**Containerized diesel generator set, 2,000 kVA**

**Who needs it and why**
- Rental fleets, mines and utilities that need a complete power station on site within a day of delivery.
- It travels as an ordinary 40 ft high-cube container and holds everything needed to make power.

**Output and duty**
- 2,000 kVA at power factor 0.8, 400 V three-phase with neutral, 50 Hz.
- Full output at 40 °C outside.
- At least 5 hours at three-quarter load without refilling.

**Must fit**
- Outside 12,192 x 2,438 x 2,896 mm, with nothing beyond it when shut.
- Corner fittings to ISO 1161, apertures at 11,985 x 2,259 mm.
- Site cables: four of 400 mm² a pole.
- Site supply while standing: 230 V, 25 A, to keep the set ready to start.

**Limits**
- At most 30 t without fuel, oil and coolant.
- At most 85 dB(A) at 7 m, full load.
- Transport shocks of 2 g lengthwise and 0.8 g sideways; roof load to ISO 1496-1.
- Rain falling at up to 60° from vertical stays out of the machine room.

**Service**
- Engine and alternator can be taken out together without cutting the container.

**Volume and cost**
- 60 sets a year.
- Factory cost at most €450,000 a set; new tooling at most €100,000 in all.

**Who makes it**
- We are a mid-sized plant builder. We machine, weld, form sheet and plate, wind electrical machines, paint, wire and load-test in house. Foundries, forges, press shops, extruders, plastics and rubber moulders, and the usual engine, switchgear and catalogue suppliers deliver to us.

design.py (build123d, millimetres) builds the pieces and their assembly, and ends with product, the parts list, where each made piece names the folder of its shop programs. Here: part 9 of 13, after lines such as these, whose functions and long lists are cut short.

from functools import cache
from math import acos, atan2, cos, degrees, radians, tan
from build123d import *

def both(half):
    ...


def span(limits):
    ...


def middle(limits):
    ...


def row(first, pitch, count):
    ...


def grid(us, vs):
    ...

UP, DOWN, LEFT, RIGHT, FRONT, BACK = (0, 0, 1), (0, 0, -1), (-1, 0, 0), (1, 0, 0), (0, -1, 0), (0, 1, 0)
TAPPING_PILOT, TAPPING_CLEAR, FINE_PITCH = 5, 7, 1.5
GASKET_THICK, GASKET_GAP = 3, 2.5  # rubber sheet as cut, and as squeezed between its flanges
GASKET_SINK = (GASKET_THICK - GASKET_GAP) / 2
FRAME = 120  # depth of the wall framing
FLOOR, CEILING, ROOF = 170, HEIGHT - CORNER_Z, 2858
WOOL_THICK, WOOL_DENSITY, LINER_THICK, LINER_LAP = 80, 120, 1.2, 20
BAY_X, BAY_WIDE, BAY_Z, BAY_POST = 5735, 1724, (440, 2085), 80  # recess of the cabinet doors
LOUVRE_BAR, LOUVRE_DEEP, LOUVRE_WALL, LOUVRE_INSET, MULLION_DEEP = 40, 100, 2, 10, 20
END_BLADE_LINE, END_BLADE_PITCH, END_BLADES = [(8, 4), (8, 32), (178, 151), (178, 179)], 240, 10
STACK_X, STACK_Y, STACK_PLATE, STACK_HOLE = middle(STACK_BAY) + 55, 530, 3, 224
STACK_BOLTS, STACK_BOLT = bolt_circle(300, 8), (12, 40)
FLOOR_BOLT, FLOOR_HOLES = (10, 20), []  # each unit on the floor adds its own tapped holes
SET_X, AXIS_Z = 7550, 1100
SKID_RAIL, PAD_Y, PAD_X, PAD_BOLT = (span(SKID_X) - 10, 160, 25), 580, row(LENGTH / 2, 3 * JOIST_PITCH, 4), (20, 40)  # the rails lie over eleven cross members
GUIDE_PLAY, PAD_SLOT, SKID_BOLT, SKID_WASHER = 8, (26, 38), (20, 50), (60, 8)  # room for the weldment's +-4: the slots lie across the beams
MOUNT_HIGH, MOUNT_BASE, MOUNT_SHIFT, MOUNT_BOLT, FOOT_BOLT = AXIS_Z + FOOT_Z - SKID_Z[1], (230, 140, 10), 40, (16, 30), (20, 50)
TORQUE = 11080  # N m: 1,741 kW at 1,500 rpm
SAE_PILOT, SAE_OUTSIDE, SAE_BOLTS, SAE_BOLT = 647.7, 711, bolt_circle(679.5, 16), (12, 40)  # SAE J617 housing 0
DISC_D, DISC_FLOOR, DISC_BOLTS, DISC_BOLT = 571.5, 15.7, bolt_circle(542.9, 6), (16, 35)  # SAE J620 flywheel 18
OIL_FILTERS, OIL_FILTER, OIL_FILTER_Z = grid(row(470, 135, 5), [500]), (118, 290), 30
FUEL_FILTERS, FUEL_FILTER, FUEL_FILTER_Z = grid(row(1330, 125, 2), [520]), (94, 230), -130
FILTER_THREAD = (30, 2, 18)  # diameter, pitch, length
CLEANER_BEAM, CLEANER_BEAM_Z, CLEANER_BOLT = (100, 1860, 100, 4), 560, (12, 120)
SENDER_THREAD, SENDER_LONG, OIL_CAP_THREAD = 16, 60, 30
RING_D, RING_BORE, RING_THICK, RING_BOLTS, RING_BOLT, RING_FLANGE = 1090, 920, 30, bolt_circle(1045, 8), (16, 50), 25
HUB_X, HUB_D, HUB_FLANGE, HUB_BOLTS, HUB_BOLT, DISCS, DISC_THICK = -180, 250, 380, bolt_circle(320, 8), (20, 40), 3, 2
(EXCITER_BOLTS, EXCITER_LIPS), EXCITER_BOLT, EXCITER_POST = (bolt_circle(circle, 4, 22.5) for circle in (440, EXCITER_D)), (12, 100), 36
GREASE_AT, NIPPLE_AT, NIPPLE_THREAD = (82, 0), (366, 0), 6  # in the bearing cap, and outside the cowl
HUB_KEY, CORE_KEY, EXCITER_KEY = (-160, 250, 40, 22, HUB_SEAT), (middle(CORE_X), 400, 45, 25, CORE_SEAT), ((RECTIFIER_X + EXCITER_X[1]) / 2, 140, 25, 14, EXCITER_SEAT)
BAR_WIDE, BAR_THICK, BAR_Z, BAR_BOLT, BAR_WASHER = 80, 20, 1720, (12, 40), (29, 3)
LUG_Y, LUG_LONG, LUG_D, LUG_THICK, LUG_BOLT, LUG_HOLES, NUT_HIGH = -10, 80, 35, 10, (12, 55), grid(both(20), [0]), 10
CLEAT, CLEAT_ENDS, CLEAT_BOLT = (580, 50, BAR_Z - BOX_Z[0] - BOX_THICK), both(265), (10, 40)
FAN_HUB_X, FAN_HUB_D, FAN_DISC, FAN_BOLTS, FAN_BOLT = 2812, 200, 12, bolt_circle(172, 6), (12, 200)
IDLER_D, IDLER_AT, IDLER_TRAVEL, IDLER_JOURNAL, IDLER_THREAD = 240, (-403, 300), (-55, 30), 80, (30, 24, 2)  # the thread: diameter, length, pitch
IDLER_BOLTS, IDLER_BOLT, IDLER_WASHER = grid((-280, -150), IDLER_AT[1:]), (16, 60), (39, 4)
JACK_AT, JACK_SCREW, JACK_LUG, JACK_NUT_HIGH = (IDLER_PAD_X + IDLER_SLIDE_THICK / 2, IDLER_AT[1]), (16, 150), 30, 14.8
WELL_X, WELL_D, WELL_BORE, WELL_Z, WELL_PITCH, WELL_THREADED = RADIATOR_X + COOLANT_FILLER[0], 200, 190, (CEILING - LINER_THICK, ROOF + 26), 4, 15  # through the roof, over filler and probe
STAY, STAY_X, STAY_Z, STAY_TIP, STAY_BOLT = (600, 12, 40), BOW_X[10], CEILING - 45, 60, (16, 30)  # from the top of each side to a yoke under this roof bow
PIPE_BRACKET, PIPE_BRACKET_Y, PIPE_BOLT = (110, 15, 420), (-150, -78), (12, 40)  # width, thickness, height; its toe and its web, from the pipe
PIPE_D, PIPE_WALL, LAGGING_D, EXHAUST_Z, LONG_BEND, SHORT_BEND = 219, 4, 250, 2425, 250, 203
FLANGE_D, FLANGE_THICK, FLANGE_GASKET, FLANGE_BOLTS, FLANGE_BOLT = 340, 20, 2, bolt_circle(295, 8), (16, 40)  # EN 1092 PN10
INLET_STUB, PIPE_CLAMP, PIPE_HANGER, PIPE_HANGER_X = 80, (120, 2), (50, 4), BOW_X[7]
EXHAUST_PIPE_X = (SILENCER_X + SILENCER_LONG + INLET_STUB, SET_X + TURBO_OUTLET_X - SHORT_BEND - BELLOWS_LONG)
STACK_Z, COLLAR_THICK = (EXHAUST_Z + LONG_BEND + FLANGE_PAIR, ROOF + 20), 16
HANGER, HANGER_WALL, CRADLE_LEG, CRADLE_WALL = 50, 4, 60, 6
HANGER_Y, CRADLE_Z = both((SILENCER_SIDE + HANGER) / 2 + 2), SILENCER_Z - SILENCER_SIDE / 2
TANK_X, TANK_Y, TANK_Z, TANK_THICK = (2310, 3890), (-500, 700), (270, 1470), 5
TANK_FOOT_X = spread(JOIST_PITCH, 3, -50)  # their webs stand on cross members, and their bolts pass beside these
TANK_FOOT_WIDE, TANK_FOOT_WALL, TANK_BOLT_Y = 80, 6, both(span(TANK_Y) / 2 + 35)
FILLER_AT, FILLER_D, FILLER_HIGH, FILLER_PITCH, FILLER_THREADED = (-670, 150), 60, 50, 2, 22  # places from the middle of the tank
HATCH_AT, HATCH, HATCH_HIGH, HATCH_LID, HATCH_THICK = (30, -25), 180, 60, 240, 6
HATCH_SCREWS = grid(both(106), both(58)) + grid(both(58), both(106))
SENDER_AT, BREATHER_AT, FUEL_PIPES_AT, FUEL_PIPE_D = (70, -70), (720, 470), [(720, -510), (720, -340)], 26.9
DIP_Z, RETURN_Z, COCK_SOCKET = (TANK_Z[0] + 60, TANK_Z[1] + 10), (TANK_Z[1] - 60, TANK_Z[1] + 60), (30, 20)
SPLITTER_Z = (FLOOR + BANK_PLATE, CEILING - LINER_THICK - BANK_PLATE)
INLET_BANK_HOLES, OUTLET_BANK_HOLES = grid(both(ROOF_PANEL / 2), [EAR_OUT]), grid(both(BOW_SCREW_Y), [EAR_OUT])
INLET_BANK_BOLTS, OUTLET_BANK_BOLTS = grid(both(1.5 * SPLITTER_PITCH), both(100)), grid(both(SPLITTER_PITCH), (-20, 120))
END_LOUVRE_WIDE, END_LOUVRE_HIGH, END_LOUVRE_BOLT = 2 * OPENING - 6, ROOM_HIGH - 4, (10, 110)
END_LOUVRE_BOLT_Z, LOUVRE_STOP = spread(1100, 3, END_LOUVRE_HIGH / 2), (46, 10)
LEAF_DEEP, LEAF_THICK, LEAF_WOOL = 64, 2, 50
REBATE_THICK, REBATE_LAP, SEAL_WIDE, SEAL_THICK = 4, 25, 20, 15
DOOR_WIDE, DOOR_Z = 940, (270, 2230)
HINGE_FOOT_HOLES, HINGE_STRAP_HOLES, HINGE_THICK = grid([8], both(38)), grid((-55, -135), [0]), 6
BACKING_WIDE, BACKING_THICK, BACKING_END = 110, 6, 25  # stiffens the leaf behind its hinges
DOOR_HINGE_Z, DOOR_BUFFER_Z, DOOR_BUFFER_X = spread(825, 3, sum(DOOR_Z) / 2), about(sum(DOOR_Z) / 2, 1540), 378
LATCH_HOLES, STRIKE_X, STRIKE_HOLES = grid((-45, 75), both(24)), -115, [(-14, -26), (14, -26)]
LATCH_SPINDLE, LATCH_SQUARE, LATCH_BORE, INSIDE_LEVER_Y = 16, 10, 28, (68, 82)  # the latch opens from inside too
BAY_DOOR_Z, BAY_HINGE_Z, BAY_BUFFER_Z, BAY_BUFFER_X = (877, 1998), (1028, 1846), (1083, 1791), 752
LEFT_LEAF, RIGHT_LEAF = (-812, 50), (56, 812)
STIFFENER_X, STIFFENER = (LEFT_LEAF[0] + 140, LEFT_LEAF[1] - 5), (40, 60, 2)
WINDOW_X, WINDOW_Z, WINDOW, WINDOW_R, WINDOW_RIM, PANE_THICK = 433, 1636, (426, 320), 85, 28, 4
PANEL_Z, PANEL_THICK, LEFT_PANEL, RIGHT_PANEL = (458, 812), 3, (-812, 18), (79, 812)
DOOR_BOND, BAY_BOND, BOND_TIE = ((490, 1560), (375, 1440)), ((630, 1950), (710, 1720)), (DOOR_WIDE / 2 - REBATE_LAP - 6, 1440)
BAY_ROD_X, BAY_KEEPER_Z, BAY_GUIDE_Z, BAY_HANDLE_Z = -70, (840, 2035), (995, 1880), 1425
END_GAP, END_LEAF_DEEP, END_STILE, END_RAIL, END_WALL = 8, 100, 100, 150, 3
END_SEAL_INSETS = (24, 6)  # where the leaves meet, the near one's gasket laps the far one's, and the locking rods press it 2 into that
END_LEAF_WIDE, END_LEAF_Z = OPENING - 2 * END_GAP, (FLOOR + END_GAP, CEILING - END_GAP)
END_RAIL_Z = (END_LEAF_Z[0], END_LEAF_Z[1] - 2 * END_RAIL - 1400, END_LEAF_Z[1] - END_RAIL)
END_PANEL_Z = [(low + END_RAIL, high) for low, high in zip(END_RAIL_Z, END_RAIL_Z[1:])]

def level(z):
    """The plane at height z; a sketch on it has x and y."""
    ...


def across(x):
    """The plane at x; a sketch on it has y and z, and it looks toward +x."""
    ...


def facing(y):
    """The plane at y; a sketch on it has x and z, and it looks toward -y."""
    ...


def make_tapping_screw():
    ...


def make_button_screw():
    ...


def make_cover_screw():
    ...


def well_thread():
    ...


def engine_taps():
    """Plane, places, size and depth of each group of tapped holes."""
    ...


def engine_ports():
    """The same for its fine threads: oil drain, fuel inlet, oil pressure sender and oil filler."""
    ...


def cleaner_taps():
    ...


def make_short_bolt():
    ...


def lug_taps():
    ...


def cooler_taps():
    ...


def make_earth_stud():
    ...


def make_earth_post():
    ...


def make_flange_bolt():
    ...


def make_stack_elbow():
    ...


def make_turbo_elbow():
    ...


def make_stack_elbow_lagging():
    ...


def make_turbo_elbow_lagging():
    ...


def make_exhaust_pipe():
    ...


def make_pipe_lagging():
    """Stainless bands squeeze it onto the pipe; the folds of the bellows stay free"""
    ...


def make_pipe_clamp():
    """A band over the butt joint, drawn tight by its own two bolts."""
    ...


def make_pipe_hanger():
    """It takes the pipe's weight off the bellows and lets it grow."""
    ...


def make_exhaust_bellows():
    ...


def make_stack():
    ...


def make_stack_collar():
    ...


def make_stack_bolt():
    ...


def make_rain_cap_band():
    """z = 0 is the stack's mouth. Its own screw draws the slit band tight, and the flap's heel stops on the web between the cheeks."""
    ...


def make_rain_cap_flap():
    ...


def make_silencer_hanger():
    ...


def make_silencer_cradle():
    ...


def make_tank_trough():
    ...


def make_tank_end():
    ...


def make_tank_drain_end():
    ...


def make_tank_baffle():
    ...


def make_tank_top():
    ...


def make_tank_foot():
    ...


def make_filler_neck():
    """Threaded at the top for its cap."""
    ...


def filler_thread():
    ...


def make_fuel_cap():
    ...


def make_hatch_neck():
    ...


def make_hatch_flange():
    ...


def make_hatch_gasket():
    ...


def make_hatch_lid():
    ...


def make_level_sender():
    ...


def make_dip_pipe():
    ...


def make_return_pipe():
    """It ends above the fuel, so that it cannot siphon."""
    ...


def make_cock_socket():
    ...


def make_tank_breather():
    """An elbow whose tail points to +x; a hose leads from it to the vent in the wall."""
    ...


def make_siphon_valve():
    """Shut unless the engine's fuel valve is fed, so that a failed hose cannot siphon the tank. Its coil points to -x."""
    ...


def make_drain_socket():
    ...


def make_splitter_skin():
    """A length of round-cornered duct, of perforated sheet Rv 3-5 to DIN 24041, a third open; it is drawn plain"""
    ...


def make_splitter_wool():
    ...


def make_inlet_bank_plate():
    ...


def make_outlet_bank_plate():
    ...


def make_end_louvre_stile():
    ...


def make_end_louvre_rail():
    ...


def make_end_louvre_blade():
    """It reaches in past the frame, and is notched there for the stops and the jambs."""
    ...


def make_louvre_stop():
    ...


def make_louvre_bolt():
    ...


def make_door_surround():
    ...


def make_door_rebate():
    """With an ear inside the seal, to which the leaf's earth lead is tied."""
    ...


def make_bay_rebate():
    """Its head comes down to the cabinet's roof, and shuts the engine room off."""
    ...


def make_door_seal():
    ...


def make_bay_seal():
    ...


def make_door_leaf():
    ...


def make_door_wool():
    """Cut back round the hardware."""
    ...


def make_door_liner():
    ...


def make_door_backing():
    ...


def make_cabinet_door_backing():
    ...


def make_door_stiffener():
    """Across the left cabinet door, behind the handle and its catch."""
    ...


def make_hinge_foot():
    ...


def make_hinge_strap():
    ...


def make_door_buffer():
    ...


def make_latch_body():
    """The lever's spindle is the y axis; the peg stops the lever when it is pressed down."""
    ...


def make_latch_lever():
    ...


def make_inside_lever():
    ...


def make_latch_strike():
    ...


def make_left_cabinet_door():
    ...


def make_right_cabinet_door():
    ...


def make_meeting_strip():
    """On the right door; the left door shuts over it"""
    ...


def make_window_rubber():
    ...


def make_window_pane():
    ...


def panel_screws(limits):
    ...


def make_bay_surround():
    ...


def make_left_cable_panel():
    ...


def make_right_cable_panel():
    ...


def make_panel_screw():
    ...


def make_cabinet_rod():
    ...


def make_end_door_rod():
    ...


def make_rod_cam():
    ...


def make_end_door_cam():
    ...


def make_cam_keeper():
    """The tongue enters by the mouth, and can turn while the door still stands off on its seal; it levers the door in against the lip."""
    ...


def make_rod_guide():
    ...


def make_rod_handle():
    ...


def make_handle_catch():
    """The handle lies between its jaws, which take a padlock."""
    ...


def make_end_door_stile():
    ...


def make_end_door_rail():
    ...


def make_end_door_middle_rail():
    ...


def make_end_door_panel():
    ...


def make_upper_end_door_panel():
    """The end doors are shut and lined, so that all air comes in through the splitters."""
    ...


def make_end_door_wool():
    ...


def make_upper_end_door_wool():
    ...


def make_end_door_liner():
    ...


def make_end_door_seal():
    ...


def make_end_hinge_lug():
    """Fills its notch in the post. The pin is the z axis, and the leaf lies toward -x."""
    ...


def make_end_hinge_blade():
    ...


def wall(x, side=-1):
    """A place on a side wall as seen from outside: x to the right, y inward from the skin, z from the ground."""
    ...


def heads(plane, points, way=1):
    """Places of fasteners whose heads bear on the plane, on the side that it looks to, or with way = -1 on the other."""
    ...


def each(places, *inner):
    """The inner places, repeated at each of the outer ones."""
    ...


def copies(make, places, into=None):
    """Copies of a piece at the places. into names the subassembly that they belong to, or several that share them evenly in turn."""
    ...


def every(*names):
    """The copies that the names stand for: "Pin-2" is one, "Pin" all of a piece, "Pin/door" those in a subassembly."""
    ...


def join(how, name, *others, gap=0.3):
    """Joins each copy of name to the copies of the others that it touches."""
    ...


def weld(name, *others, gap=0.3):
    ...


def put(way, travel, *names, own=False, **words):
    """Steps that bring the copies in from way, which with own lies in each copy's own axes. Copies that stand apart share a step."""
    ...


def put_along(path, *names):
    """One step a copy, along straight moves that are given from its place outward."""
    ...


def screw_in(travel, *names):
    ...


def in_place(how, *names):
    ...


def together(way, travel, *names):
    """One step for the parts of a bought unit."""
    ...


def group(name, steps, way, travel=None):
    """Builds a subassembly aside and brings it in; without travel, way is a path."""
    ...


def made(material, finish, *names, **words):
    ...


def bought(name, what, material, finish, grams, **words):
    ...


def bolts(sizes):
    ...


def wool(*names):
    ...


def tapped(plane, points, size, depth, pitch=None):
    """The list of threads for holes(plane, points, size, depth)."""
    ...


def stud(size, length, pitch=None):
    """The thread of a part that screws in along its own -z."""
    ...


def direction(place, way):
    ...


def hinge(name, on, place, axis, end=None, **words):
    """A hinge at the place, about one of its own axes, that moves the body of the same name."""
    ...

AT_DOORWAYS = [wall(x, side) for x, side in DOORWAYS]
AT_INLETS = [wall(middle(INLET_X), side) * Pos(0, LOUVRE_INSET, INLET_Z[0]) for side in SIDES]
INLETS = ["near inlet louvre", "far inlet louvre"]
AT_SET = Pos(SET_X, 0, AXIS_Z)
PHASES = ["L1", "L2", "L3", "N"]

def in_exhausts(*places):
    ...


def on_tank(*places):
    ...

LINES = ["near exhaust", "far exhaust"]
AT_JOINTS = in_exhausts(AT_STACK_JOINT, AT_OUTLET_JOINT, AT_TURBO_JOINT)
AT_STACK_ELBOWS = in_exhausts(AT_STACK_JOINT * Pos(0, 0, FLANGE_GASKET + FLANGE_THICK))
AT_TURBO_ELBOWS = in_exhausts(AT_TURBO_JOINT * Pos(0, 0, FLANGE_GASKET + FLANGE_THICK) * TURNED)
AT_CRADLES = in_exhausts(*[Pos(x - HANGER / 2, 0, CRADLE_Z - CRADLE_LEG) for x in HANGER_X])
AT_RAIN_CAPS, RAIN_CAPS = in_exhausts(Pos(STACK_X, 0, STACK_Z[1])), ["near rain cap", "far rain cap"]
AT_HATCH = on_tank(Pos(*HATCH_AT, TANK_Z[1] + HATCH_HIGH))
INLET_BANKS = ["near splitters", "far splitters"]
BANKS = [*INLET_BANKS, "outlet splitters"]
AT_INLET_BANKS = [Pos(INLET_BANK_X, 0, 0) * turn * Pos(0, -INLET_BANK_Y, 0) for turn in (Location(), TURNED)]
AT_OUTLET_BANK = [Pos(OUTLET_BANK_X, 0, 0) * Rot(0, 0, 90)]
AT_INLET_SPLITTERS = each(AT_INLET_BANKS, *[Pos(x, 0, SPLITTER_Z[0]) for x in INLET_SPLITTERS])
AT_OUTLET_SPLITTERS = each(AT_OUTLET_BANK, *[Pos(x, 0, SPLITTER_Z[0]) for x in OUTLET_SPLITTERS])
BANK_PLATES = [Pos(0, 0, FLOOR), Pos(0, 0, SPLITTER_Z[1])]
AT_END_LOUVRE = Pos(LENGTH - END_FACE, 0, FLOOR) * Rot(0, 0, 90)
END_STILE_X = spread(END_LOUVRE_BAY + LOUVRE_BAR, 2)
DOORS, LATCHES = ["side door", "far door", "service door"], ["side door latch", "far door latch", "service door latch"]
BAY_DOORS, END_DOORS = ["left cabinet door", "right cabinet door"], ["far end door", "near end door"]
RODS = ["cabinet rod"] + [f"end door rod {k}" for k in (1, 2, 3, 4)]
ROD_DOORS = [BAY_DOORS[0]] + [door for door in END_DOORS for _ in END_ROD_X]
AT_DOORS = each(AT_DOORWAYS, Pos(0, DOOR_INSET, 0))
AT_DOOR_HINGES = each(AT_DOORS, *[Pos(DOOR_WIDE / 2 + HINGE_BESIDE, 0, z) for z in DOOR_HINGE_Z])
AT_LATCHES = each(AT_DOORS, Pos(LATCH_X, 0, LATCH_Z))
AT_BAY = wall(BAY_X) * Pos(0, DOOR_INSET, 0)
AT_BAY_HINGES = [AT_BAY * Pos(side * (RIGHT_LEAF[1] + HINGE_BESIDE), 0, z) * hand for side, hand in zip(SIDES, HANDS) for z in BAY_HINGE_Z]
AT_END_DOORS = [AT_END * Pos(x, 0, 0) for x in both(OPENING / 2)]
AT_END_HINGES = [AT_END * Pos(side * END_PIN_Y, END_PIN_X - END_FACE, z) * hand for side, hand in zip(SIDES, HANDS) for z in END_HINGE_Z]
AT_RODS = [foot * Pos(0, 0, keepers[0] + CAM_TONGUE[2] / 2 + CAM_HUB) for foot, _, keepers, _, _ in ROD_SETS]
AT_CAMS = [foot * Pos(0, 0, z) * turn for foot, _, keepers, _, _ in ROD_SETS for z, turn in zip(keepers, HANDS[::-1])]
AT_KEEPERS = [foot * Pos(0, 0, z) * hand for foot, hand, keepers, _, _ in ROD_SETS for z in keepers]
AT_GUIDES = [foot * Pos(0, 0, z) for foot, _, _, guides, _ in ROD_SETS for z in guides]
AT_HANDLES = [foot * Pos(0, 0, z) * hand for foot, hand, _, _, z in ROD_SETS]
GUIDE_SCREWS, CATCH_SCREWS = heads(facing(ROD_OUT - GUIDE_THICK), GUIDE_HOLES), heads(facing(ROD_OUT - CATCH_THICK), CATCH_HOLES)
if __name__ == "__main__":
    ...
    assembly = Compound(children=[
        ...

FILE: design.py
        *copies(make_flange_bolt, each(AT_JOINTS, *heads(level(FLANGE_GASKET + FLANGE_THICK), FLANGE_BOLTS)), LINES),  # Flange bolt
        *copies(make_stack_elbow, AT_STACK_ELBOWS, LINES),  # Stack elbow
        *copies(make_stack_elbow_lagging, AT_STACK_ELBOWS),  # Stack elbow lagging
        *copies(make_turbo_elbow, AT_TURBO_ELBOWS, LINES),  # Turbo elbow
        *copies(make_turbo_elbow_lagging, AT_TURBO_ELBOWS),  # Turbo elbow lagging
        *copies(make_exhaust_pipe, in_exhausts(Pos(EXHAUST_PIPE_X[0], 0, EXHAUST_Z)), LINES),  # Exhaust pipe
        *copies(make_pipe_clamp, in_exhausts(Pos(EXHAUST_PIPE_X[0], 0, EXHAUST_Z)), LINES),  # Pipe clamp
        *copies(make_pipe_lagging, in_exhausts(Pos(EXHAUST_PIPE_X[0] + PIPE_CLAMP[0] / 2, 0, EXHAUST_Z))),  # Pipe lagging
        *copies(make_pipe_hanger, in_exhausts(Pos(PIPE_HANGER_X - PIPE_HANGER[0] / 2, 0, EXHAUST_Z))),  # Pipe hanger
        *copies(make_exhaust_bellows, in_exhausts(Pos(EXHAUST_PIPE_X[1], 0, EXHAUST_Z)), LINES),  # Exhaust bellows
        *copies(make_stack, in_exhausts(Pos(STACK_X, 0, STACK_Z[0])), LINES),  # Stack
        *copies(make_stack_collar, in_exhausts(Pos(STACK_X, 0, ROOF - COLLAR_THICK)), LINES),  # Stack collar
        *copies(make_stack_bolt, each(in_exhausts(Pos(STACK_X, 0, 0)), *heads(level(ROOF + STACK_PLATE), STACK_BOLTS)), LINES),  # Stack bolt
        *copies(make_rain_cap_band, AT_RAIN_CAPS, LINES),  # Rain cap band
        *copies(make_rain_cap_flap, AT_RAIN_CAPS, RAIN_CAPS),  # Rain cap flap
        *copies(make_silencer_hanger, each(AT_CRADLES, *[Pos(HANGER / 2, y, 0) for y in HANGER_Y])),  # Silencer hanger
        *copies(make_silencer_cradle, AT_CRADLES),  # Silencer cradle
        *copies(make_tank_trough, on_tank(Pos(0, 0, TANK_Z[0]))),  # Tank trough
        *copies(make_tank_drain_end, on_tank(Pos((TANK_THICK - span(TANK_X)) / 2, 0, TANK_Z[0] + TANK_THICK))),  # Tank drain end
        *copies(make_tank_end, on_tank(Pos((span(TANK_X) - TANK_THICK) / 2, 0, TANK_Z[0] + TANK_THICK))),  # Tank end
        *copies(make_tank_baffle, on_tank(*[Pos(x, 0, TANK_Z[0] + TANK_THICK) for x in both(265)])),  # Tank baffle
        *copies(make_tank_top, on_tank(Pos(0, 0, TANK_Z[1] - TANK_THICK))),  # Tank top
        *copies(make_tank_foot, on_tank(*[Pos(x, 0, FLOOR) for x in TANK_FOOT_X])),  # Tank foot
        *copies(make_short_bolt, on_tank(*heads(level(FLOOR + TANK_FOOT_WALL), grid(TANK_FOOT_X[::2], TANK_BOLT_Y))), "tank"),  # Short bolt
        *copies(make_drain_socket, on_tank(Pos(-span(TANK_X) / 2, 0, TANK_Z[0] + TANK_THICK + 30))),  # Drain socket
        *copies(make_filler_neck, on_tank(Pos(*FILLER_AT, TANK_Z[1])), "tank"),  # Filler neck
        *copies(make_fuel_cap, on_tank(Pos(*FILLER_AT, TANK_Z[1] + FILLER_HIGH))),  # Fuel cap
        *copies(make_hatch_neck, each(AT_HATCH, Pos(0, 0, -HATCH_HIGH))),  # Hatch neck
        *copies(make_hatch_flange, each(AT_HATCH, Pos(0, 0, -HATCH_THICK))),  # Hatch flange
        *copies(make_hatch_gasket, each(AT_HATCH, Pos(0, 0, -GASKET_SINK))),  # Hatch gasket
        *copies(make_hatch_lid, each(AT_HATCH, Pos(0, 0, GASKET_GAP))),  # Hatch lid
        *copies(make_button_screw, each(AT_HATCH, *heads(level(GASKET_GAP + TANK_THICK), HATCH_SCREWS)), "tank"),  # Button screw
        *copies(make_level_sender, each(AT_HATCH, Pos(*SENDER_AT, GASKET_GAP + TANK_THICK))),  # Level sender
        *copies(make_dip_pipe, on_tank(Pos(*FUEL_PIPES_AT[0], DIP_Z[0]))),  # Dip pipe
        *copies(make_cock_socket, on_tank(Pos(*FUEL_PIPES_AT[0], DIP_Z[1]))),  # Cock socket
        *copies(make_siphon_valve, on_tank(Pos(*FUEL_PIPES_AT[0], DIP_Z[1] + COCK_SOCKET[1]))),  # Siphon valve
        *copies(make_return_pipe, on_tank(Pos(*FUEL_PIPES_AT[1], RETURN_Z[0]))),  # Return pipe
        *copies(make_tank_breather, on_tank(Pos(*BREATHER_AT, TANK_Z[1]))),  # Tank breather

        *copies(make_inlet_bank_plate, each(AT_INLET_BANKS, *BANK_PLATES), INLET_BANKS),  # Inlet bank plate
        *copies(make_splitter_skin, AT_INLET_SPLITTERS, INLET_BANKS),  # Splitter skin
        *copies(make_splitter_wool, AT_INLET_SPLITTERS, INLET_BANKS),  # Splitter wool
        *copies(make_outlet_bank_plate, each(AT_OUTLET_BANK, *BANK_PLATES), "outlet splitters"),  # Outlet bank plate
        *copies(make_splitter_skin, AT_OUTLET_SPLITTERS, "outlet splitters"),  # Splitter skin
        *copies(make_splitter_wool, AT_OUTLET_SPLITTERS, "outlet splitters"),  # Splitter wool
        *copies(make_short_bolt, each(AT_INLET_BANKS, *heads(level(SPLITTER_Z[0]), INLET_BANK_BOLTS)) + each(AT_OUTLET_BANK, *heads(level(SPLITTER_Z[0]), OUTLET_BANK_BOLTS)), BANKS),  # Short bolt
        *copies(make_cover_screw, each(AT_INLET_BANKS, *heads(level(SPLITTER_Z[1]), INLET_BANK_HOLES, -1)) + each(AT_OUTLET_BANK, *heads(level(SPLITTER_Z[1]), OUTLET_BANK_HOLES, -1)), BANKS),  # Cover screw
        *copies(make_end_louvre_stile, [AT_END_LOUVRE * Pos(x, LOUVRE_DEEP / 2, 0) for x in END_STILE_X]),  # End louvre stile
        *copies(make_end_louvre_rail, [AT_END_LOUVRE * Pos(0, LOUVRE_DEEP / 2, z) for z in (0, END_LOUVRE_HIGH - LOUVRE_DEEP)]),  # End louvre rail
        *copies(make_end_louvre_blade, [AT_END_LOUVRE * Pos(0, 0, z) for z in row(LOUVRE_DEEP, END_BLADE_PITCH, END_BLADES)]),  # End louvre blade
        *copies(make_louvre_stop, [AT_END_LOUVRE * Pos(x, LOUVRE_DEEP + LOUVRE_STOP[1] / 2, 0) for x in END_STILE_X]),  # Louvre stop
        *copies(make_louvre_bolt, each([AT_END_LOUVRE], *heads(facing(0), grid(END_STILE_X, END_LOUVRE_BOLT_Z)))),  # Louvre bolt

        *copies(make_door_surround, each(AT_DOORS, Pos(0, 0, FLOOR))),  # Door surround
        *copies(make_door_rebate, each(AT_DOORWAYS, Pos(0, FRAME, FLOOR))),  # Door rebate
        *copies(make_door_seal, each(AT_DOORWAYS, Pos(0, FRAME, DOOR_Z[0]))),  # Door seal
        *copies(make_door_leaf, each(AT_DOORS, Pos(0, 0, DOOR_Z[0])), DOORS),  # Door leaf
        *copies(make_door_wool, each(AT_DOORS, Pos(0, LEAF_THICK, DOOR_Z[0])), DOORS),  # Door wool
        *copies(make_door_liner, each(AT_DOORS, Pos(0, LEAF_THICK + LEAF_WOOL + LINER_THICK / 2, DOOR_Z[0] + LEAF_THICK)), DOORS),  # Door liner
        *copies(make_hinge_foot, AT_DOOR_HINGES, [door + " frame" for door in DOORS]),  # Hinge foot
        *copies(make_hinge_strap, AT_DOOR_HINGES, DOORS),  # Hinge strap
        *copies(make_door_backing, each(AT_DOOR_HINGES[1::3], Pos(0, LEAF_THICK, 0)), DOORS),  # Door backing
        *copies(make_button_screw, each(AT_DOOR_HINGES, *heads(facing(-HINGE_THICK), HINGE_STRAP_HOLES)), DOORS),  # Button screw
        *copies(make_door_buffer, each(AT_DOORS, *heads(facing(0), grid([DOOR_BUFFER_X], DOOR_BUFFER_Z))), DOORS),  # Door buffer
        *copies(make_latch_body, AT_LATCHES, DOORS),  # Latch body
        *copies(make_tapping_screw, each(AT_LATCHES, *heads(facing(-4), LATCH_HOLES)), DOORS),  # Tapping screw
        *copies(make_latch_lever, AT_LATCHES, LATCHES),  # Latch lever
        *copies(make_inside_lever, AT_LATCHES, LATCHES),  # Inside lever
        *copies(make_cover_screw, each(AT_LATCHES, *heads(facing(INSIDE_LEVER_Y[1] + LEAF_THICK), [(0, 0)], -1)), LATCHES),  # Cover screw
        *copies(make_latch_strike, each(AT_LATCHES, Pos(STRIKE_X, 0, 0))),  # Latch strike
        *copies(make_button_screw, each(each(AT_LATCHES, Pos(STRIKE_X, 0, 0)), *heads(facing(-HINGE_THICK), STRIKE_HOLES)), "strikes"),  # Button screw
        *copies(make_bay_surround, [AT_BAY * Pos(0, 0, BAY_Z[0])]),  # Bay surround
        *copies(make_bay_rebate, [wall(BAY_X) * Pos(0, FRAME, PANEL_Z[1])]),  # Bay rebate
        *copies(make_bay_seal, [wall(BAY_X) * Pos(0, FRAME, BAY_DOOR_Z[0])]),  # Bay seal
        *copies(make_left_cabinet_door, [AT_BAY * Pos(middle(LEFT_LEAF), 0, BAY_DOOR_Z[0])], BAY_DOORS[0]),  # Left cabinet door
        *copies(make_right_cabinet_door, [AT_BAY * Pos(middle(RIGHT_LEAF), 0, BAY_DOOR_Z[0])], BAY_DOORS[1]),  # Right cabinet door
        *copies(make_meeting_strip, [AT_BAY * Pos(RIGHT_LEAF[0] + LEAF_THICK, LEAF_DEEP + LEAF_THICK, BAY_DOOR_Z[0] + REBATE_LAP + 5)], BAY_DOORS[1]),  # Meeting strip
        *copies(make_window_rubber, [AT_BAY * Pos(WINDOW_X, 0, WINDOW_Z)], BAY_DOORS[1]),  # Window rubber
        *copies(make_window_pane, [AT_BAY * Pos(WINDOW_X, 0, WINDOW_Z)], BAY_DOORS[1]),  # Window pane
        *copies(make_hinge_foot, AT_BAY_HINGES, [door + " frame" for door in BAY_DOORS]),  # Hinge foot
        *copies(make_hinge_strap, AT_BAY_HINGES, BAY_DOORS),  # Hinge strap
        *copies(make_cabinet_door_backing, [Pos(0, LEAF_THICK, span(BAY_HINGE_Z) / 2) * place for place in AT_BAY_HINGES[::2]], BAY_DOORS),  # Cabinet door backing
        *copies(make_earth_stud, each(AT_DOORWAYS, *heads(facing(FRAME + REBATE_THICK), DOOR_BOND[:1], -1)) + each([wall(BAY_X)], *heads(facing(FRAME), grid(both(BAY_BOND[0][0]), BAY_BOND[0][1:]))), "rebates"),  # Earth stud
        *copies(make_earth_stud, each([AT_BAY], *heads(facing(LEAF_THICK + BACKING_THICK), grid(both(BAY_BOND[1][0]), BAY_BOND[1][1:]), -1)), BAY_DOORS),  # Earth stud
        *copies(make_earth_post, each(AT_DOORS, *heads(facing(LEAF_THICK + BACKING_THICK), DOOR_BOND[1:], -1)), DOORS),  # Earth post
        *copies(make_door_stiffener, [AT_BAY * Pos(middle(STIFFENER_X), LEAF_THICK + STIFFENER[0] / 2, BAY_HANDLE_Z - STIFFENER[1] / 2)], BAY_DOORS[0]),  # Door stiffener
        *copies(make_button_screw, each(AT_BAY_HINGES, *heads(facing(-HINGE_THICK), HINGE_STRAP_HOLES)), BAY_DOORS),  # Button screw
        *copies(make_button_screw, each(AT_DOOR_HINGES + AT_BAY_HINGES, *heads(facing(-HINGE_THICK), HINGE_FOOT_HOLES)), "hinge feet"),  # Button screw
        *copies(make_door_buffer, each([AT_BAY], *heads(facing(0), grid(both(BAY_BUFFER_X), BAY_BUFFER_Z))), BAY_DOORS),  # Door buffer
        *copies(make_left_cable_panel, [AT_BAY * Pos(middle(LEFT_PANEL), 0, PANEL_Z[0])]),  # Left cable panel
        *copies(make_right_cable_panel, [AT_BAY * Pos(middle(RIGHT_PANEL), 0, PANEL_Z[0])]),  # Right cable panel
        *copies(make_panel_screw, each([AT_BAY], *heads(facing(-PANEL_THICK), panel_screws(LEFT_PANEL) + panel_screws(RIGHT_PANEL)))),  # Panel screw
        *copies(make_end_door_stile, each(AT_END_DOORS, *[Pos(x, END_LEAF_DEEP / 2, END_LEAF_Z[0]) for x in both((END_LEAF_WIDE - END_STILE) / 2)]), END_DOORS),  # End door stile
        *copies(make_end_door_rail, each(AT_END_DOORS, *[Pos(0, END_LEAF_DEEP / 2, z) for z in END_RAIL_Z[::2]]), END_DOORS),  # End door rail
        *copies(make_end_door_middle_rail, each(AT_END_DOORS, Pos(0, END_LEAF_DEEP / 2, END_RAIL_Z[1])), END_DOORS),  # End door middle rail
        *copies(make_end_door_panel, each(AT_END_DOORS, Pos(0, LOUVRE_INSET, END_RAIL_Z[0] + END_RAIL)), END_DOORS),  # End door panel
        *copies(make_upper_end_door_panel, each(AT_END_DOORS, Pos(0, LOUVRE_INSET, END_PANEL_Z[1][0])), END_DOORS),  # Upper end door panel
        *copies(make_end_door_wool, AT_END_DOORS, END_DOORS),  # End door wool
        *copies(make_upper_end_door_wool, AT_END_DOORS, END_DOORS),  # Upper end door wool
        *copies(make_end_door_liner, each(AT_END_DOORS, Pos(0, END_LEAF_DEEP, 0)), END_DOORS),  # End door liner
        *copies(make_end_door_seal, [door * Pos(0, y, z) * Rot(0, turn, 0) for door, y, z, turn in zip(AT_END_DOORS, END_SEAL_INSETS, END_LEAF_Z, (0, 180))], END_DOORS),  # End door seal
        *copies(make_end_hinge_lug, AT_END_HINGES, [door + " frame" for door in END_DOORS]),  # End hinge lug
        *copies(make_end_hinge_blade, AT_END_HINGES, END_DOORS),  # End hinge blade
        *copies(make_cabinet_rod, AT_RODS[:1], RODS[:1]),  # Cabinet rod
        *copies(make_end_door_rod, AT_RODS[1:], RODS[1:]),  # End door rod
        *copies(make_rod_cam, AT_CAMS[:2], RODS[0]),  # Rod cam
        *copies(make_end_door_cam, AT_CAMS[2:], RODS[1:]),  # End door cam

        *copies(make_rod_handle, AT_HANDLES, RODS),  # Rod handle
        *copies(make_cam_keeper, AT_KEEPERS),  # Cam keeper
        *copies(make_rod_guide, AT_GUIDES, ROD_DOORS),  # Rod guide
        *copies(make_handle_catch, AT_HANDLES, ROD_DOORS),  # Handle catch
        *copies(make_tapping_screw, each(AT_GUIDES[:2], *GUIDE_SCREWS) + each(AT_HANDLES[:1], *CATCH_SCREWS), BAY_DOORS[0]),  # Tapping screw
        *copies(make_cover_screw, each(AT_GUIDES[2:], *GUIDE_SCREWS), END_DOORS),  # Cover screw
        *copies(make_cover_screw, each(AT_HANDLES[1:], *CATCH_SCREWS), END_DOORS),  # Cover screw
    ])

    S235, S355, SHEET, GALVANISED, STAINLESS = "mild steel S235", "structural steel S355", "steel DC01", "galvanised steel DX51D", "stainless steel 304"
    WHITE, IVORY, BLACK, CHARCOAL, ZINC, BRIGHT = "white paint", "#d9d6cc paint", "black paint", "#2b2b2d paint", "zinc steel", "stainless steel"
    pieces = {name: {"bought": size, "finish": ZINC} for name, size in (("Tapping screw", "TAPPING 6.3x19"), ("Button screw", "ISO7380 M8x16"), ("Cover screw", "ISO7380 M6x12"))}
    joins, joints, stops, couples, drives, order, cables, mates, show = ([] for _ in range(9))

    # Shell: MAG welded, then painted; the liners are tack welded over the wool
    FITTINGS = ("Corner fitting", "Mirrored corner fitting")
    FLOORS = ("Inlet floor", "Middle floor", "Outlet floor")
    UPRIGHTS = ("Inlet jamb", "Wall post", "Bay post", "Outlet post", "Outlet jamb", "Wall stud")
    TRANSOMS = ("Inlet sill", "Inlet head", "Bay rail", "Door header", "Outlet sill", "Outlet head")
    WALLS = ("Tank wall", "Bay wall", "Port wall", "Door wall", "Engine wall", "Middle engine wall", "Vent wall", "Far tank wall", "Far middle wall")
    WALL_WOOL = ("Tank wool", "Bay wool", "Port wool", "Lintel wool", "Engine wool", "Far tank wool", "Far middle wool")
    WALL_LINERS = ("Tank liner", "Bay liner", "Port liner", "Lintel liner", "Engine liner", "Far tank liner", "Far middle liner")
    ROOF_WOOL = ("Ceiling wool", "Well ceiling wool", "Short ceiling wool", "Middle recess wool", "Side recess wool")
    ROOF_LINERS = ("Middle recess liner", "Side recess liner", "Ceiling liner", "Short ceiling liner", "Half ceiling liner", "Well ceiling liner")
    COVERS = ("Lower inlet cover", "Upper inlet cover", "Outlet cover")
    PORT_FITTINGS = ("Shore inlet", "Remote connector", "Earth connector", "Port socket")
    pieces |= made("cast steel", WHITE, *FITTINGS)
    pieces |= made(S355, WHITE, "Bottom rail", "End sill", "Cross member", "Hinge post", "Corner post", "Top rail", "End header", "Inlet brace")
    pieces |= made(S235, WHITE, *UPRIGHTS, *TRANSOMS, *WALLS, "Roof bow", "Bay apron", "Port plate", "Inlet stile", "Inlet mullion", "Lower inlet rail", "Inlet rail", "Inlet blade", "Outlet grille", "Stack plate", "Roof pad")
    pieces |= made(SHEET, WHITE, "Roof panel", "Well roof panel") | made(S235, "grey paint", *FLOORS, "Floor duct") | made(SHEET, IVORY, *WALL_LINERS, *ROOF_LINERS) | made(GALVANISED, ZINC, *COVERS)
    pieces |= wool(*WALL_WOOL, *ROOF_WOOL) | bought("Port socket", "weld-in pipe socket G1 with hose tail 20", S235, "blackened steel", 700)
    pieces |= bought("Shore inlet", "sealed keyed inlet 3 pole 230 V 32 A with leading earth, pre-wired insert in a weld-in shell G1", S235, "blackened steel", 520)
    pieces |= bought("Remote connector", "sealed keyed connector 4 pole 24 V, pre-wired insert in a weld-in shell G1", S235, "blackened steel", 500)
    pieces |= bought("Earth connector", "single-pole earth connector 240 mm2, 20 mm pin in a weld-in shell G1", S235, "blackened steel", 900)
    pieces |= bought("Filler well", "weld-in deck sleeve M190x4", S235, WHITE, 2600, threads=tapped(*well_thread(), WELL_PITCH))
    pieces |= bought("Well lid", "screw-in deck plate M190x4 with seal", "aluminium A356", WHITE, 1700, threads=stud(WELL_BORE, WELL_THREADED, WELL_PITCH))
    for name in ("Bottom rail", "End sill", "Hinge post", "Corner post", "Top rail", "End header"):
        joins += weld(name, *FITTINGS)
    joins += weld("Cross member", "Bottom rail", *FLOORS) + weld("Bottom rail", "Hinge post", "Corner post", *FLOORS) + weld("End sill", *FLOORS) + weld("Roof bow", "Top rail")
    for name in UPRIGHTS:
        joins += weld(name, "Bottom rail", "Top rail", "Hinge post", "Corner post", *TRANSOMS)
    for name in (*WALLS, "Bay apron"):
        joins += weld(name, "Bottom rail", "Top rail", "Wall post", "Bay post", "Outlet post", *TRANSOMS)
    joins += weld("Tank wall", "Tank wall") + weld("Bay wall", "Bay wall") + weld("Vent wall", "Far tank wall", "Tank vent") + weld("Middle engine wall", "Engine wall") + weld("Half ceiling liner", "Half ceiling liner")
    for name in WALL_LINERS + ROOF_LINERS:
        joins += weld(name, *(UPRIGHTS if name in WALL_LINERS else ("Roof bow", "End header")))
    joins += weld("Inlet sill", "Bottom rail") + weld("Outlet sill", "Bottom rail") + weld("Top rail", "Inlet head", "Outlet head", "Roof panel", "Stack plate")
    joins += weld("Port plate", "Bottom rail", "Port wall", *PORT_FITTINGS) + weld("Outlet grille", "Outlet post", "Outlet jamb") + weld("Inlet mullion", "Lower inlet rail", "Inlet rail", "Inlet blade")
    joins += weld("Inlet stile", "Lower inlet rail", "Inlet rail", "Inlet blade", "Inlet sill", "Inlet head") + weld("Roof panel", "Roof panel", "Stack plate", "End header", "Roof pad")
    joins += weld("Well roof panel", "Roof panel", "Top rail", "Roof bow", "Filler well") + weld("Inlet brace", "Inlet jamb", "Inlet head", "Inlet sill")
    order += put(UP, 200, "Bottom rail-1", "Cross member", "Bottom rail-2", "Corner fitting/base", "Mirrored corner fitting/base", "End sill", *FLOORS, "Hinge post", "Corner post", *UPRIGHTS)
    order += put(FRONT, 200, *TRANSOMS, own=True) + put(FRONT, 200, "Port plate", *PORT_FITTINGS) + put(FRONT, 200, "Bay apron", *WALLS, "Outlet grille", own=True) + put(BACK, 200, "Tank vent")
    order += put(UP, 200, "Corner fitting/top", "Mirrored corner fitting/top", "Top rail", "End header", "Roof bow", "Roof panel", "Well roof panel", "Filler well", "Stack plate", "Roof pad")
    for name, place in zip(INLETS, AT_INLETS):
        first, second = every("Inlet stile/" + name)
        order += group(name, put(FRONT, 150, first, "Lower inlet rail/" + name, "Inlet rail/" + name, second, "Inlet blade/" + name, "Inlet mullion/" + name, own=True), direction(place, FRONT), 200)
    joins += weld("Door surround", "Wall post", "Door header", "Bottom rail") + weld("Door rebate", "Wall post", "Door header")
    joins += weld("Bay surround", "Bay post", "Bay rail") + weld("Bay rebate", "Bay post", "Bay rail")
    order += put(FRONT, 200, "Door surround", "Bay surround", own=True) + put(BACK, 200, "Door rebate", "Bay rebate", own=True)
    order += screw_in(30, "Earth stud/rebates")
    order += put(UP, 200, "Skid rail", "Skid guide", "Skid stop", "Floor duct") + put(RIGHT, 300, "Louvre stop") + put(DOWN, 200, "Stay yoke")
    wool_in, liners_in = ([step for name in names for step in put(BACK, 100 if name.startswith("Engine") else 200, name, own=True)] for names in (WALL_WOOL, WALL_LINERS))
    order += wool_in + put(DOWN, 200, *ROOF_WOOL, *ROOF_LINERS) + liners_in + put_along([(-650, -4, -100), (0, 0, -1130), (-7800, 0, 0)], "Lamp trunking")
    order += put(BACK, 200, "Inlet brace-1") + put(FRONT, 200, "Inlet brace-2")

    # Skid and engine
    ENGINE = "diesel engine V16 50.3 L, 1741 kW at 1500 rpm, with 24 V starter motors, governor and senders"
    filter_spigots = [{**thread, "male": True} for z, points in ((OIL_FILTER_Z, OIL_FILTERS), (FUEL_FILTER_Z, FUEL_FILTERS))
                      for thread in tapped(level(z), points, FILTER_THREAD[0], -FILTER_THREAD[2], FILTER_THREAD[1])]
    filter_thread = tapped(level(0), [(0, 0)], FILTER_THREAD[0], -FILTER_THREAD[2] - 6, FILTER_THREAD[1])
    pieces |= made(S355, BLACK, "Skid beam", "Skid tie", "Skid outrigger") | made(S235, BLACK, "Skid tray", "Engine bracket", "Tall engine bracket", "Bracket rib", "Cleaner beam") | made(S235, "grey paint", "Skid rail", "Skid guide", "Skid stop")
    pieces |= bolts({"Pad bolt": PAD_BOLT, "Mount bolt": MOUNT_BOLT, "Foot bolt": FOOT_BOLT, "Cleaner bolt": CLEANER_BOLT})
    pieces |= bought("Skid bolt", "hexagon bolt M20x50 8.8 with captive plate washer 60 x 8", "bolt steel 23MnB4", ZINC, 340, threads=stud(SKID_BOLT[0], SKID_BOLT[1] - SKID_WASHER[1]))
    pieces |= bought("Vibration mount", "captive anti-vibration mount M20, 2000 kg", S235, ZINC, 6500, threads=tapped(level(MOUNT_HIGH), [(0, 0)], FOOT_BOLT[0], -35))
    engine_threads = [thread for taps in engine_taps() for thread in tapped(*taps)] + [thread for taps in engine_ports() for thread in tapped(*taps, FINE_PITCH)]
    pieces |= bought("Engine", ENGINE, "cast iron", CHARCOAL, 4850000, threads=engine_threads + filter_spigots)
    pieces |= bought("Oil cap", "oil filler cap M30x1.5", "PA6-GF30", "red plastic", 60, threads=stud(OIL_CAP_THREAD, 15, FINE_PITCH))
    pieces |= bought("Oil sender", "oil pressure sender 10 bar 24 V M16x1.5", "brass CW617N", "brass", 140, threads=stud(SENDER_THREAD, 12, FINE_PITCH))
    pieces |= bought("Jacket heater", "coolant heater 230 V 2500 W with thermostat and thermal cut-out", "aluminium A380", "aluminium", 3200)
    pieces |= bought("Battery isolator", "battery isolator 2 pole 24 V 500 A, 2500 A cranking", "PBT-GF30 V0", "red plastic", 900)
    pieces |= bought("Crankshaft", ENGINE, "alloy steel 42CrMo4", "blackened steel", 850000, threads=tapped(across(DISC_FLOOR), DISC_BOLTS, DISC_BOLT[0], 40))
    pieces |= bought("Oil filter", "spin-on oil filter 118 x 290", SHEET, WHITE, 1700, threads=filter_thread)
    pieces |= bought("Fuel filter", "spin-on fuel filter with water drain 94 x 230", SHEET, WHITE, 900, threads=filter_thread)
    pieces |= bought("Air cleaner", "dry air cleaner 470 x 650, 70 m3/min", SHEET, "#6f6c62 paint", 28000, threads=tapped(*cleaner_taps()))
    pieces |= bought("Intake hose", "moulded air hose 150 with two band clamps", "rubber EPDM", "black rubber", 2600, flexible=True)
    for name in ("Skid rail", "Skid guide", "Skid stop", "Floor duct"):
        joins += weld(name, *FLOORS)
    joins += weld("Skid beam", "Skid tie", "Skid tray", "Skid outrigger") + weld("Skid outrigger", "Radiator foot") + join("clamp", "Intake hose", "Engine", "Air cleaner")
    joins += weld("Bracket rib", "Tall engine bracket", "Engine bracket")
    joints += [hinge("crankshaft", "frame", AT_SET, LEFT)]
    drives += [{"joint": "crankshaft", "by": every("Engine", "Crankshaft"), "rated": TORQUE, "peak": round(1.1 * TORQUE), "speed": 1500 * 6, "brake": False}]
    mates += [["Engine-1", "SAE housing 0", [SET_X, 0, AXIS_Z], LEFT], ["Crankshaft-1", "SAE flywheel 18", [SET_X + DISC_FLOOR, 0, AXIS_Z], LEFT]]
    steps = together(UP, 100, "Engine", "Crankshaft")
    for k, (bracket, rib, way) in enumerate(zip(every("Tall engine bracket", "Engine bracket"), every("Bracket rib"), (FRONT, BACK, DOWN, DOWN)), 1):
        steps += group(f"engine foot {k}", put(FRONT, 200, bracket, rib, own=True), way, 800)
    steps += screw_in(70, "Foot bolt/brackets", "Oil cap", "Oil sender") + put(DOWN, 60, "Oil filter", "Fuel filter")
    set_steps = put(BACK, 300, "Skid beam-1", "Skid tie", "Skid beam-2", "Skid tray-2", "Skid outrigger-2", "Radiator foot-2")
    set_steps += put(FRONT, 300, "Skid tray-1", "Skid outrigger-1", "Radiator foot-1") + put(UP, 100, "Vibration mount", "Mount bolt/mounts")
    set_steps += group("engine", steps, UP, 600) + screw_in(70, "Foot bolt/engine feet") + put(FRONT, 400, "Jacket heater", "Battery isolator") + screw_in(30, "Button screw/skid")

    CORES, WINDINGS = ("Stator core", "Rotor core", "Exciter field core", "Exciter armature core"), ("Stator winding", "Field coil", "Exciter field winding", "Exciter armature winding")
    pieces |= made(S235, CHARCOAL, "Bearing cap", "Stator shell", "Frame ring", "Core ring", "Core stop ring", "Fan baffle", "Stator foot", "Foot gusset", "Box saddle", "Lead throat", "Terminal box", "Vented box end", "Plain box end", "Tie bar", "Box lid")
    pieces |= made(SHEET, CHARCOAL, "Outlet screen", "Cowl flange", "Cowl band", "Cowl face") | made("cast iron GJL-300", CHARCOAL, "Adaptor", "End shield")
    pieces |= made("electrical steel M400-50A", "steel", *CORES) | made("copper winding", "copper", *WINDINGS) | made("copper ETP", "copper", "Damper plate", "Damper bar")
    pieces |= made("steel C45", "steel", "Rotor shaft", "Coupling hub") | made(S355, "blackened steel", "Coupling disc", "Disc clamp ring") | made("ductile iron", CHARCOAL, "Rotor fan")
    pieces |= made("G10 laminate", "#5f8f6a plastic", "Rectifier disc", "Coil wedge", "Retaining ring") | made("GPO-3 laminate", "#a8352c plastic", "Bar cleat") | made("copper ETP", "tin", "Diode plate", "Terminal bar")
    pieces |= {name: {"bought": "BEARING 6320"} for name in ("Rotor bearing inner", "Rotor bearing outer")}
    pieces |= bolts({"Ring bolt": RING_BOLT, "Housing bolt": SAE_BOLT, "Disc bolt": DISC_BOLT, "Hub bolt": HUB_BOLT, "Exciter bolt": EXCITER_BOLT, "Short bolt": FLOOR_BOLT, "Cleat bolt": CLEAT_BOLT})
    for name, (_, long, wide, high, _) in {"Hub key": HUB_KEY, "Core key": CORE_KEY, "Exciter key": EXCITER_KEY}.items():
        pieces |= bought(name, f"parallel key DIN 6885 A {wide} x {high} x {long}", "steel C45", "steel", round(long * wide * high * 0.0076))
    pieces |= bought("Lug bolt", "hexagon bolt M12x55 8.8 with captive conical washer DIN 6908", "bolt steel 23MnB4", ZINC, 73, threads=stud(LUG_BOLT[0], LUG_BOLT[1] - BAR_WASHER[1]))
    pieces |= bought("Lower lead lug", "twin cable lug 2 x 400 mm2 with two steel press nuts M12", "copper", "tin", 900, threads=tapped(*lug_taps()))
    pieces |= bought("Bar bolt", "hexagon bolt M12x40 8.8 with captive conical washer DIN 6908", "bolt steel 23MnB4", ZINC, 62, threads=stud(BAR_BOLT[0], BAR_BOLT[1] - BAR_WASHER[1]))
    pieces |= bought("Diode", "stud diode 70 A 1200 V, three of each polarity", "copper", "nickel", 25, threads=stud(8, 11)) | bought("Varistor", "varistor 460 V with lugs", "PBT-GF30 V0", "blue plastic", 40)
    pieces |= bought("Grease nipple", "grease nipple DIN 71412 A on extension pipe 6 x 1 with swivel elbow M6", S235, ZINC, 80, threads=stud(NIPPLE_THREAD, 5))
    pieces |= bought("Bearing circlip", "circlip DIN 471 100 x 3", "spring steel", "blackened steel", 54)
    pieces |= bought("Rectifier circlip", "circlip DIN 471 90 x 3", "spring steel", "blackened steel", 45)
    pieces |= bought("Voltage regulator", "automatic voltage regulator 400 V with input fuses, field 100 V 6 A", "ABS V0", "light grey plastic", 1500)
    pieces |= bought("Current transformer", "current transformer 3000/5 A with bar clamp", "PC V0", "black plastic", 900) | bought("Lead lug", "twin cable lug 2 x 400 mm2, two holes M12", "copper", "tin", 820)
    joins += weld("Stator shell", "Frame ring", "Core ring", "Core stop ring", "Foot gusset", "Box saddle", "Lead throat") + weld("Stator foot", "Foot gusset") + weld("Cowl band", "Cowl flange", "Cowl face")
    joins += weld("Terminal box", "Vented box end", "Plain box end") + weld("Tie bar", "Vented box end", "Plain box end") + join("clamp", "Current transformer", "Terminal bar") + join("solder", "Damper bar", "Damper plate")
    joins += join("press", "Stator core", "Core ring", "Core stop ring") + [[core + "-1", coil, "glue"] for core, coils in zip(CORES, WINDINGS) for coil in every(coils)]
    joins += join("press", "Rotor shaft", "Rotor core", "Rotor fan", "Coupling hub", "Rotor bearing inner", "Exciter armature core", "Rectifier disc")
    joins += join("glue", "Field coil", "Coil wedge", "Retaining ring") + weld("Fan baffle", "Frame ring")
    joins += join("snap", "Bearing circlip", "Rotor shaft") + join("snap", "Rectifier circlip", "Rotor shaft")
    joins += weld("Stator core", "Core ring-1", "Core stop ring")  # stitches that keep the core on its shoulder and take the torque of a short circuit
    mates += [["Adaptor-1", "SAE adaptor 0", [SET_X, 0, AXIS_Z], RIGHT], [f"Coupling disc-{DISCS}", "SAE disc 18", [SET_X + DISC_FLOOR, 0, AXIS_Z], RIGHT]]
    steps = put(LEFT, 100, "Rotor core", "Damper plate-1") + put(RIGHT, 900, "Damper plate-2", "Damper bar") + in_place("wound", "Field coil") + put(RIGHT, 800, "Coil wedge")
    steps += put(LEFT, 100, "Retaining ring-1") + put(RIGHT, 100, "Retaining ring-2")
    rotor = put(UP, 100, "Rotor shaft", "Core key", "Hub key") + group("poles", steps, LEFT, 1500) + put(RIGHT, 400, "Rotor fan", "Coupling hub", *every("Coupling disc"), "Disc clamp ring", "Hub bolt/crankshaft")
    steps = put(LEFT, 1300, "Stator shell", "Core stop ring", "Core ring", "Frame ring-1") + put(RIGHT, 100, "Frame ring-2", "Fan baffle") + put(DOWN, 600, "Foot gusset", "Stator foot") + put(UP, 400, "Box saddle", "Lead throat")
    steps += group("stator", put(UP, 100, "Stator core") + in_place("wound", "Stator winding"), LEFT, 1400) + group("rotor", rotor, RIGHT, 1800)
    steps += put(LEFT, 400, "End shield") + put(RIGHT, 500, "Adaptor") + screw_in(70, "Ring bolt/alternator")
    steps += together(LEFT, 400, "Rotor bearing inner", "Rotor bearing outer") + put(LEFT, 400, "Bearing circlip", "Bearing cap", "Button screw/bearing cap", "Grease nipple") + put(UP, 60, "Exciter key")
    steps += group("exciter armature", put(UP, 100, "Exciter armature core") + in_place("wound", "Exciter armature winding"), LEFT, 300)
    steps += group("exciter field", put(UP, 100, "Exciter field core") + in_place("wound", "Exciter field winding"), LEFT, 300) + put(LEFT, 200, "Exciter bolt", "Rectifier disc", "Rectifier circlip")
    steps += put(LEFT, 100, "Diode plate", "Diode", "Varistor", "Button screw/crankshaft")
    steps += group("cowl", put(LEFT, 100, "Cowl flange", "Cowl band", "Cowl face", "Voltage regulator", "Tapping screw/cowl"), LEFT, 400) + screw_in(30, "Button screw/cowl")
    box = put(UP, 400, "Terminal box", "Vented box end", "Plain box end", "Tie bar", "Bar cleat/terminal box") + screw_in(40, "Short bolt/terminal box", "Box gland-1")
    steps += group("terminal box", box, UP, 200) + put(UP, 400, "Short bolt/saddles")
    for phase in PHASES[::2] + PHASES[1::2]:  # the staggered transformers slide in under the tie bar
        bar = put(FRONT, 400, "Terminal bar/" + phase, "Current transformer/" + phase) + screw_in(70, "Lead lug/" + phase, "Lower lead lug/" + phase, "Lug bolt/" + phase)
        steps += group(phase, bar, [(0, 0, 45), (0, 310, 0), (0, 0, 400)])
    steps += put(UP, 400, "Cleat bolt/terminal box")
    set_steps += group("alternator", steps, [(-30, 0, 0), (-1000, 0, 1000)]) + screw_in(70, "Foot bolt/alternator feet", "Earth bolt/stator earth")
    for bolt, (y, z) in zip(every("Housing bolt"), SAE_BOLTS):
        set_steps += put_along([(-42, 0, 0), (0, 0.6 * y, 0.6 * z)], bolt)
    for bolt, (y, z) in zip(every("Disc bolt"), DISC_BOLTS):  # through the nearest window of the adaptor
        set_steps += put_along([(-163, 0, 0), (0, *polar(260, 45 * round(degrees(atan2(z, y)) / 45)))], bolt)
    set_steps += put(UP, 700, "Outlet screen", own=True) + screw_in(30, "Button screw/screens")
    set_steps += put(UP, 300, "Cleaner beam") + put(LEFT, 500, "Intake hose", "Air cleaner") + screw_in(130, "Cleaner bolt")

    # Fan drive and radiator; then the whole set slides in through the right end
    pieces |= made("steel C45", "steel", "Fan spindle") | made(S235, ZINC, "Bearing spacer", "Bearing retainer") | made("cast iron GJL-300", CHARCOAL, "Fan pulley") | made("aluminium 6061-T6", "aluminium", "Fan spacer")
    pieces |= made(S235, BLACK, "Top water box", "Bottom water box", "Water box end", "Tall water box end", "Coolant stub", "Filler neck", "Radiator foot", "Radiator side", "Radiator stay", "Pipe bracket", "Fan shroud", "Shroud lid", "Fan ring",
                   "Fan ring flange", "Fan guard", "Fan guard rib", "Cooler arm", "Top coolant pipe", "Bottom coolant pipe", "Near belt guard", "Far belt guard", "Near belt guard end", "Far belt guard end", "Bulkhead")
    SEALED_BEARING, IDLER = "sealed ball bearing 6216-2RS 80 x 140 x 26, greased for life", "belt idler 5 SPC x 240 with sealed ball bearings on a stud M30x2"
    pieces |= bought("Fan bearing inner", SEALED_BEARING, "bearing steel 100Cr6", "steel", 500) | bought("Fan bearing outer", SEALED_BEARING, "bearing steel 100Cr6", "steel", 950)
    pieces |= bought("Idler stud", IDLER, "alloy steel 42CrMo4", "blackened steel", 6000, threads=stud(*IDLER_THREAD)) | bought("Idler pulley", IDLER, "cast iron", CHARCOAL, 19000)
    pieces |= bought("Idler bolt", "hexagon bolt M16x60 8.8 with captive conical washer DIN 6796", "bolt steel 23MnB4", ZINC, 150, threads=stud(IDLER_BOLT[0], IDLER_BOLT[1] - IDLER_WASHER[1]))
    pieces |= bought("Stay bolt", "hexagon bolt M16x30 8.8 with captive conical washer DIN 6796", "bolt steel 23MnB4", ZINC, 105, threads=stud(STAY_BOLT[0], STAY_BOLT[1] - IDLER_WASHER[1]))
    pieces |= made(S235, WHITE, "Stay yoke") | bolts({"Pipe bolt": PIPE_BOLT})
    pieces |= made(S355, ZINC, "Idler slide") | bolts({"Fan bolt": FAN_BOLT, "Jack screw": JACK_SCREW}) | {"Jack nut": {"bought": "ISO4032 M16", "finish": ZINC}}
    pieces |= bought("Fan", "axial pusher fan 1780, ten blades", "aluminium A356", "#a9b79a paint", 62000) | bought("Fan belt", "banded V-belt 5 SPC 2500", "rubber CR", "black rubber", 4700)
    pieces |= bought("Radiator core", "radiator core 1940 x 1860 x 280, copper fins and brass tubes brazed into 12 mm steel tube plates", S235, BLACK, 980000)
    pieces |= bought("Fuel cooler", "plate-fin fuel cooler 450 x 650 x 60", "aluminium 3003-H14", "dark grey paint", 14000, threads=tapped(*cooler_taps()))
    pieces |= bought("Coolant hose", "double-hump coolant hose 76 x 260 with four band clamps", "rubber EPDM", "black rubber", 800, flexible=True)
    pieces |= bought("Radiator cap", "pressure cap 1 bar M60x2", "brass CW617N", "brass", 350, threads=tapped(*filler_thread(), FILLER_PITCH))
    pieces |= bought("Coolant probe", "coolant level probe 24 V M16x1.5", "brass CW617N", "brass", 90, threads=stud(SENDER_THREAD, 12, FINE_PITCH))
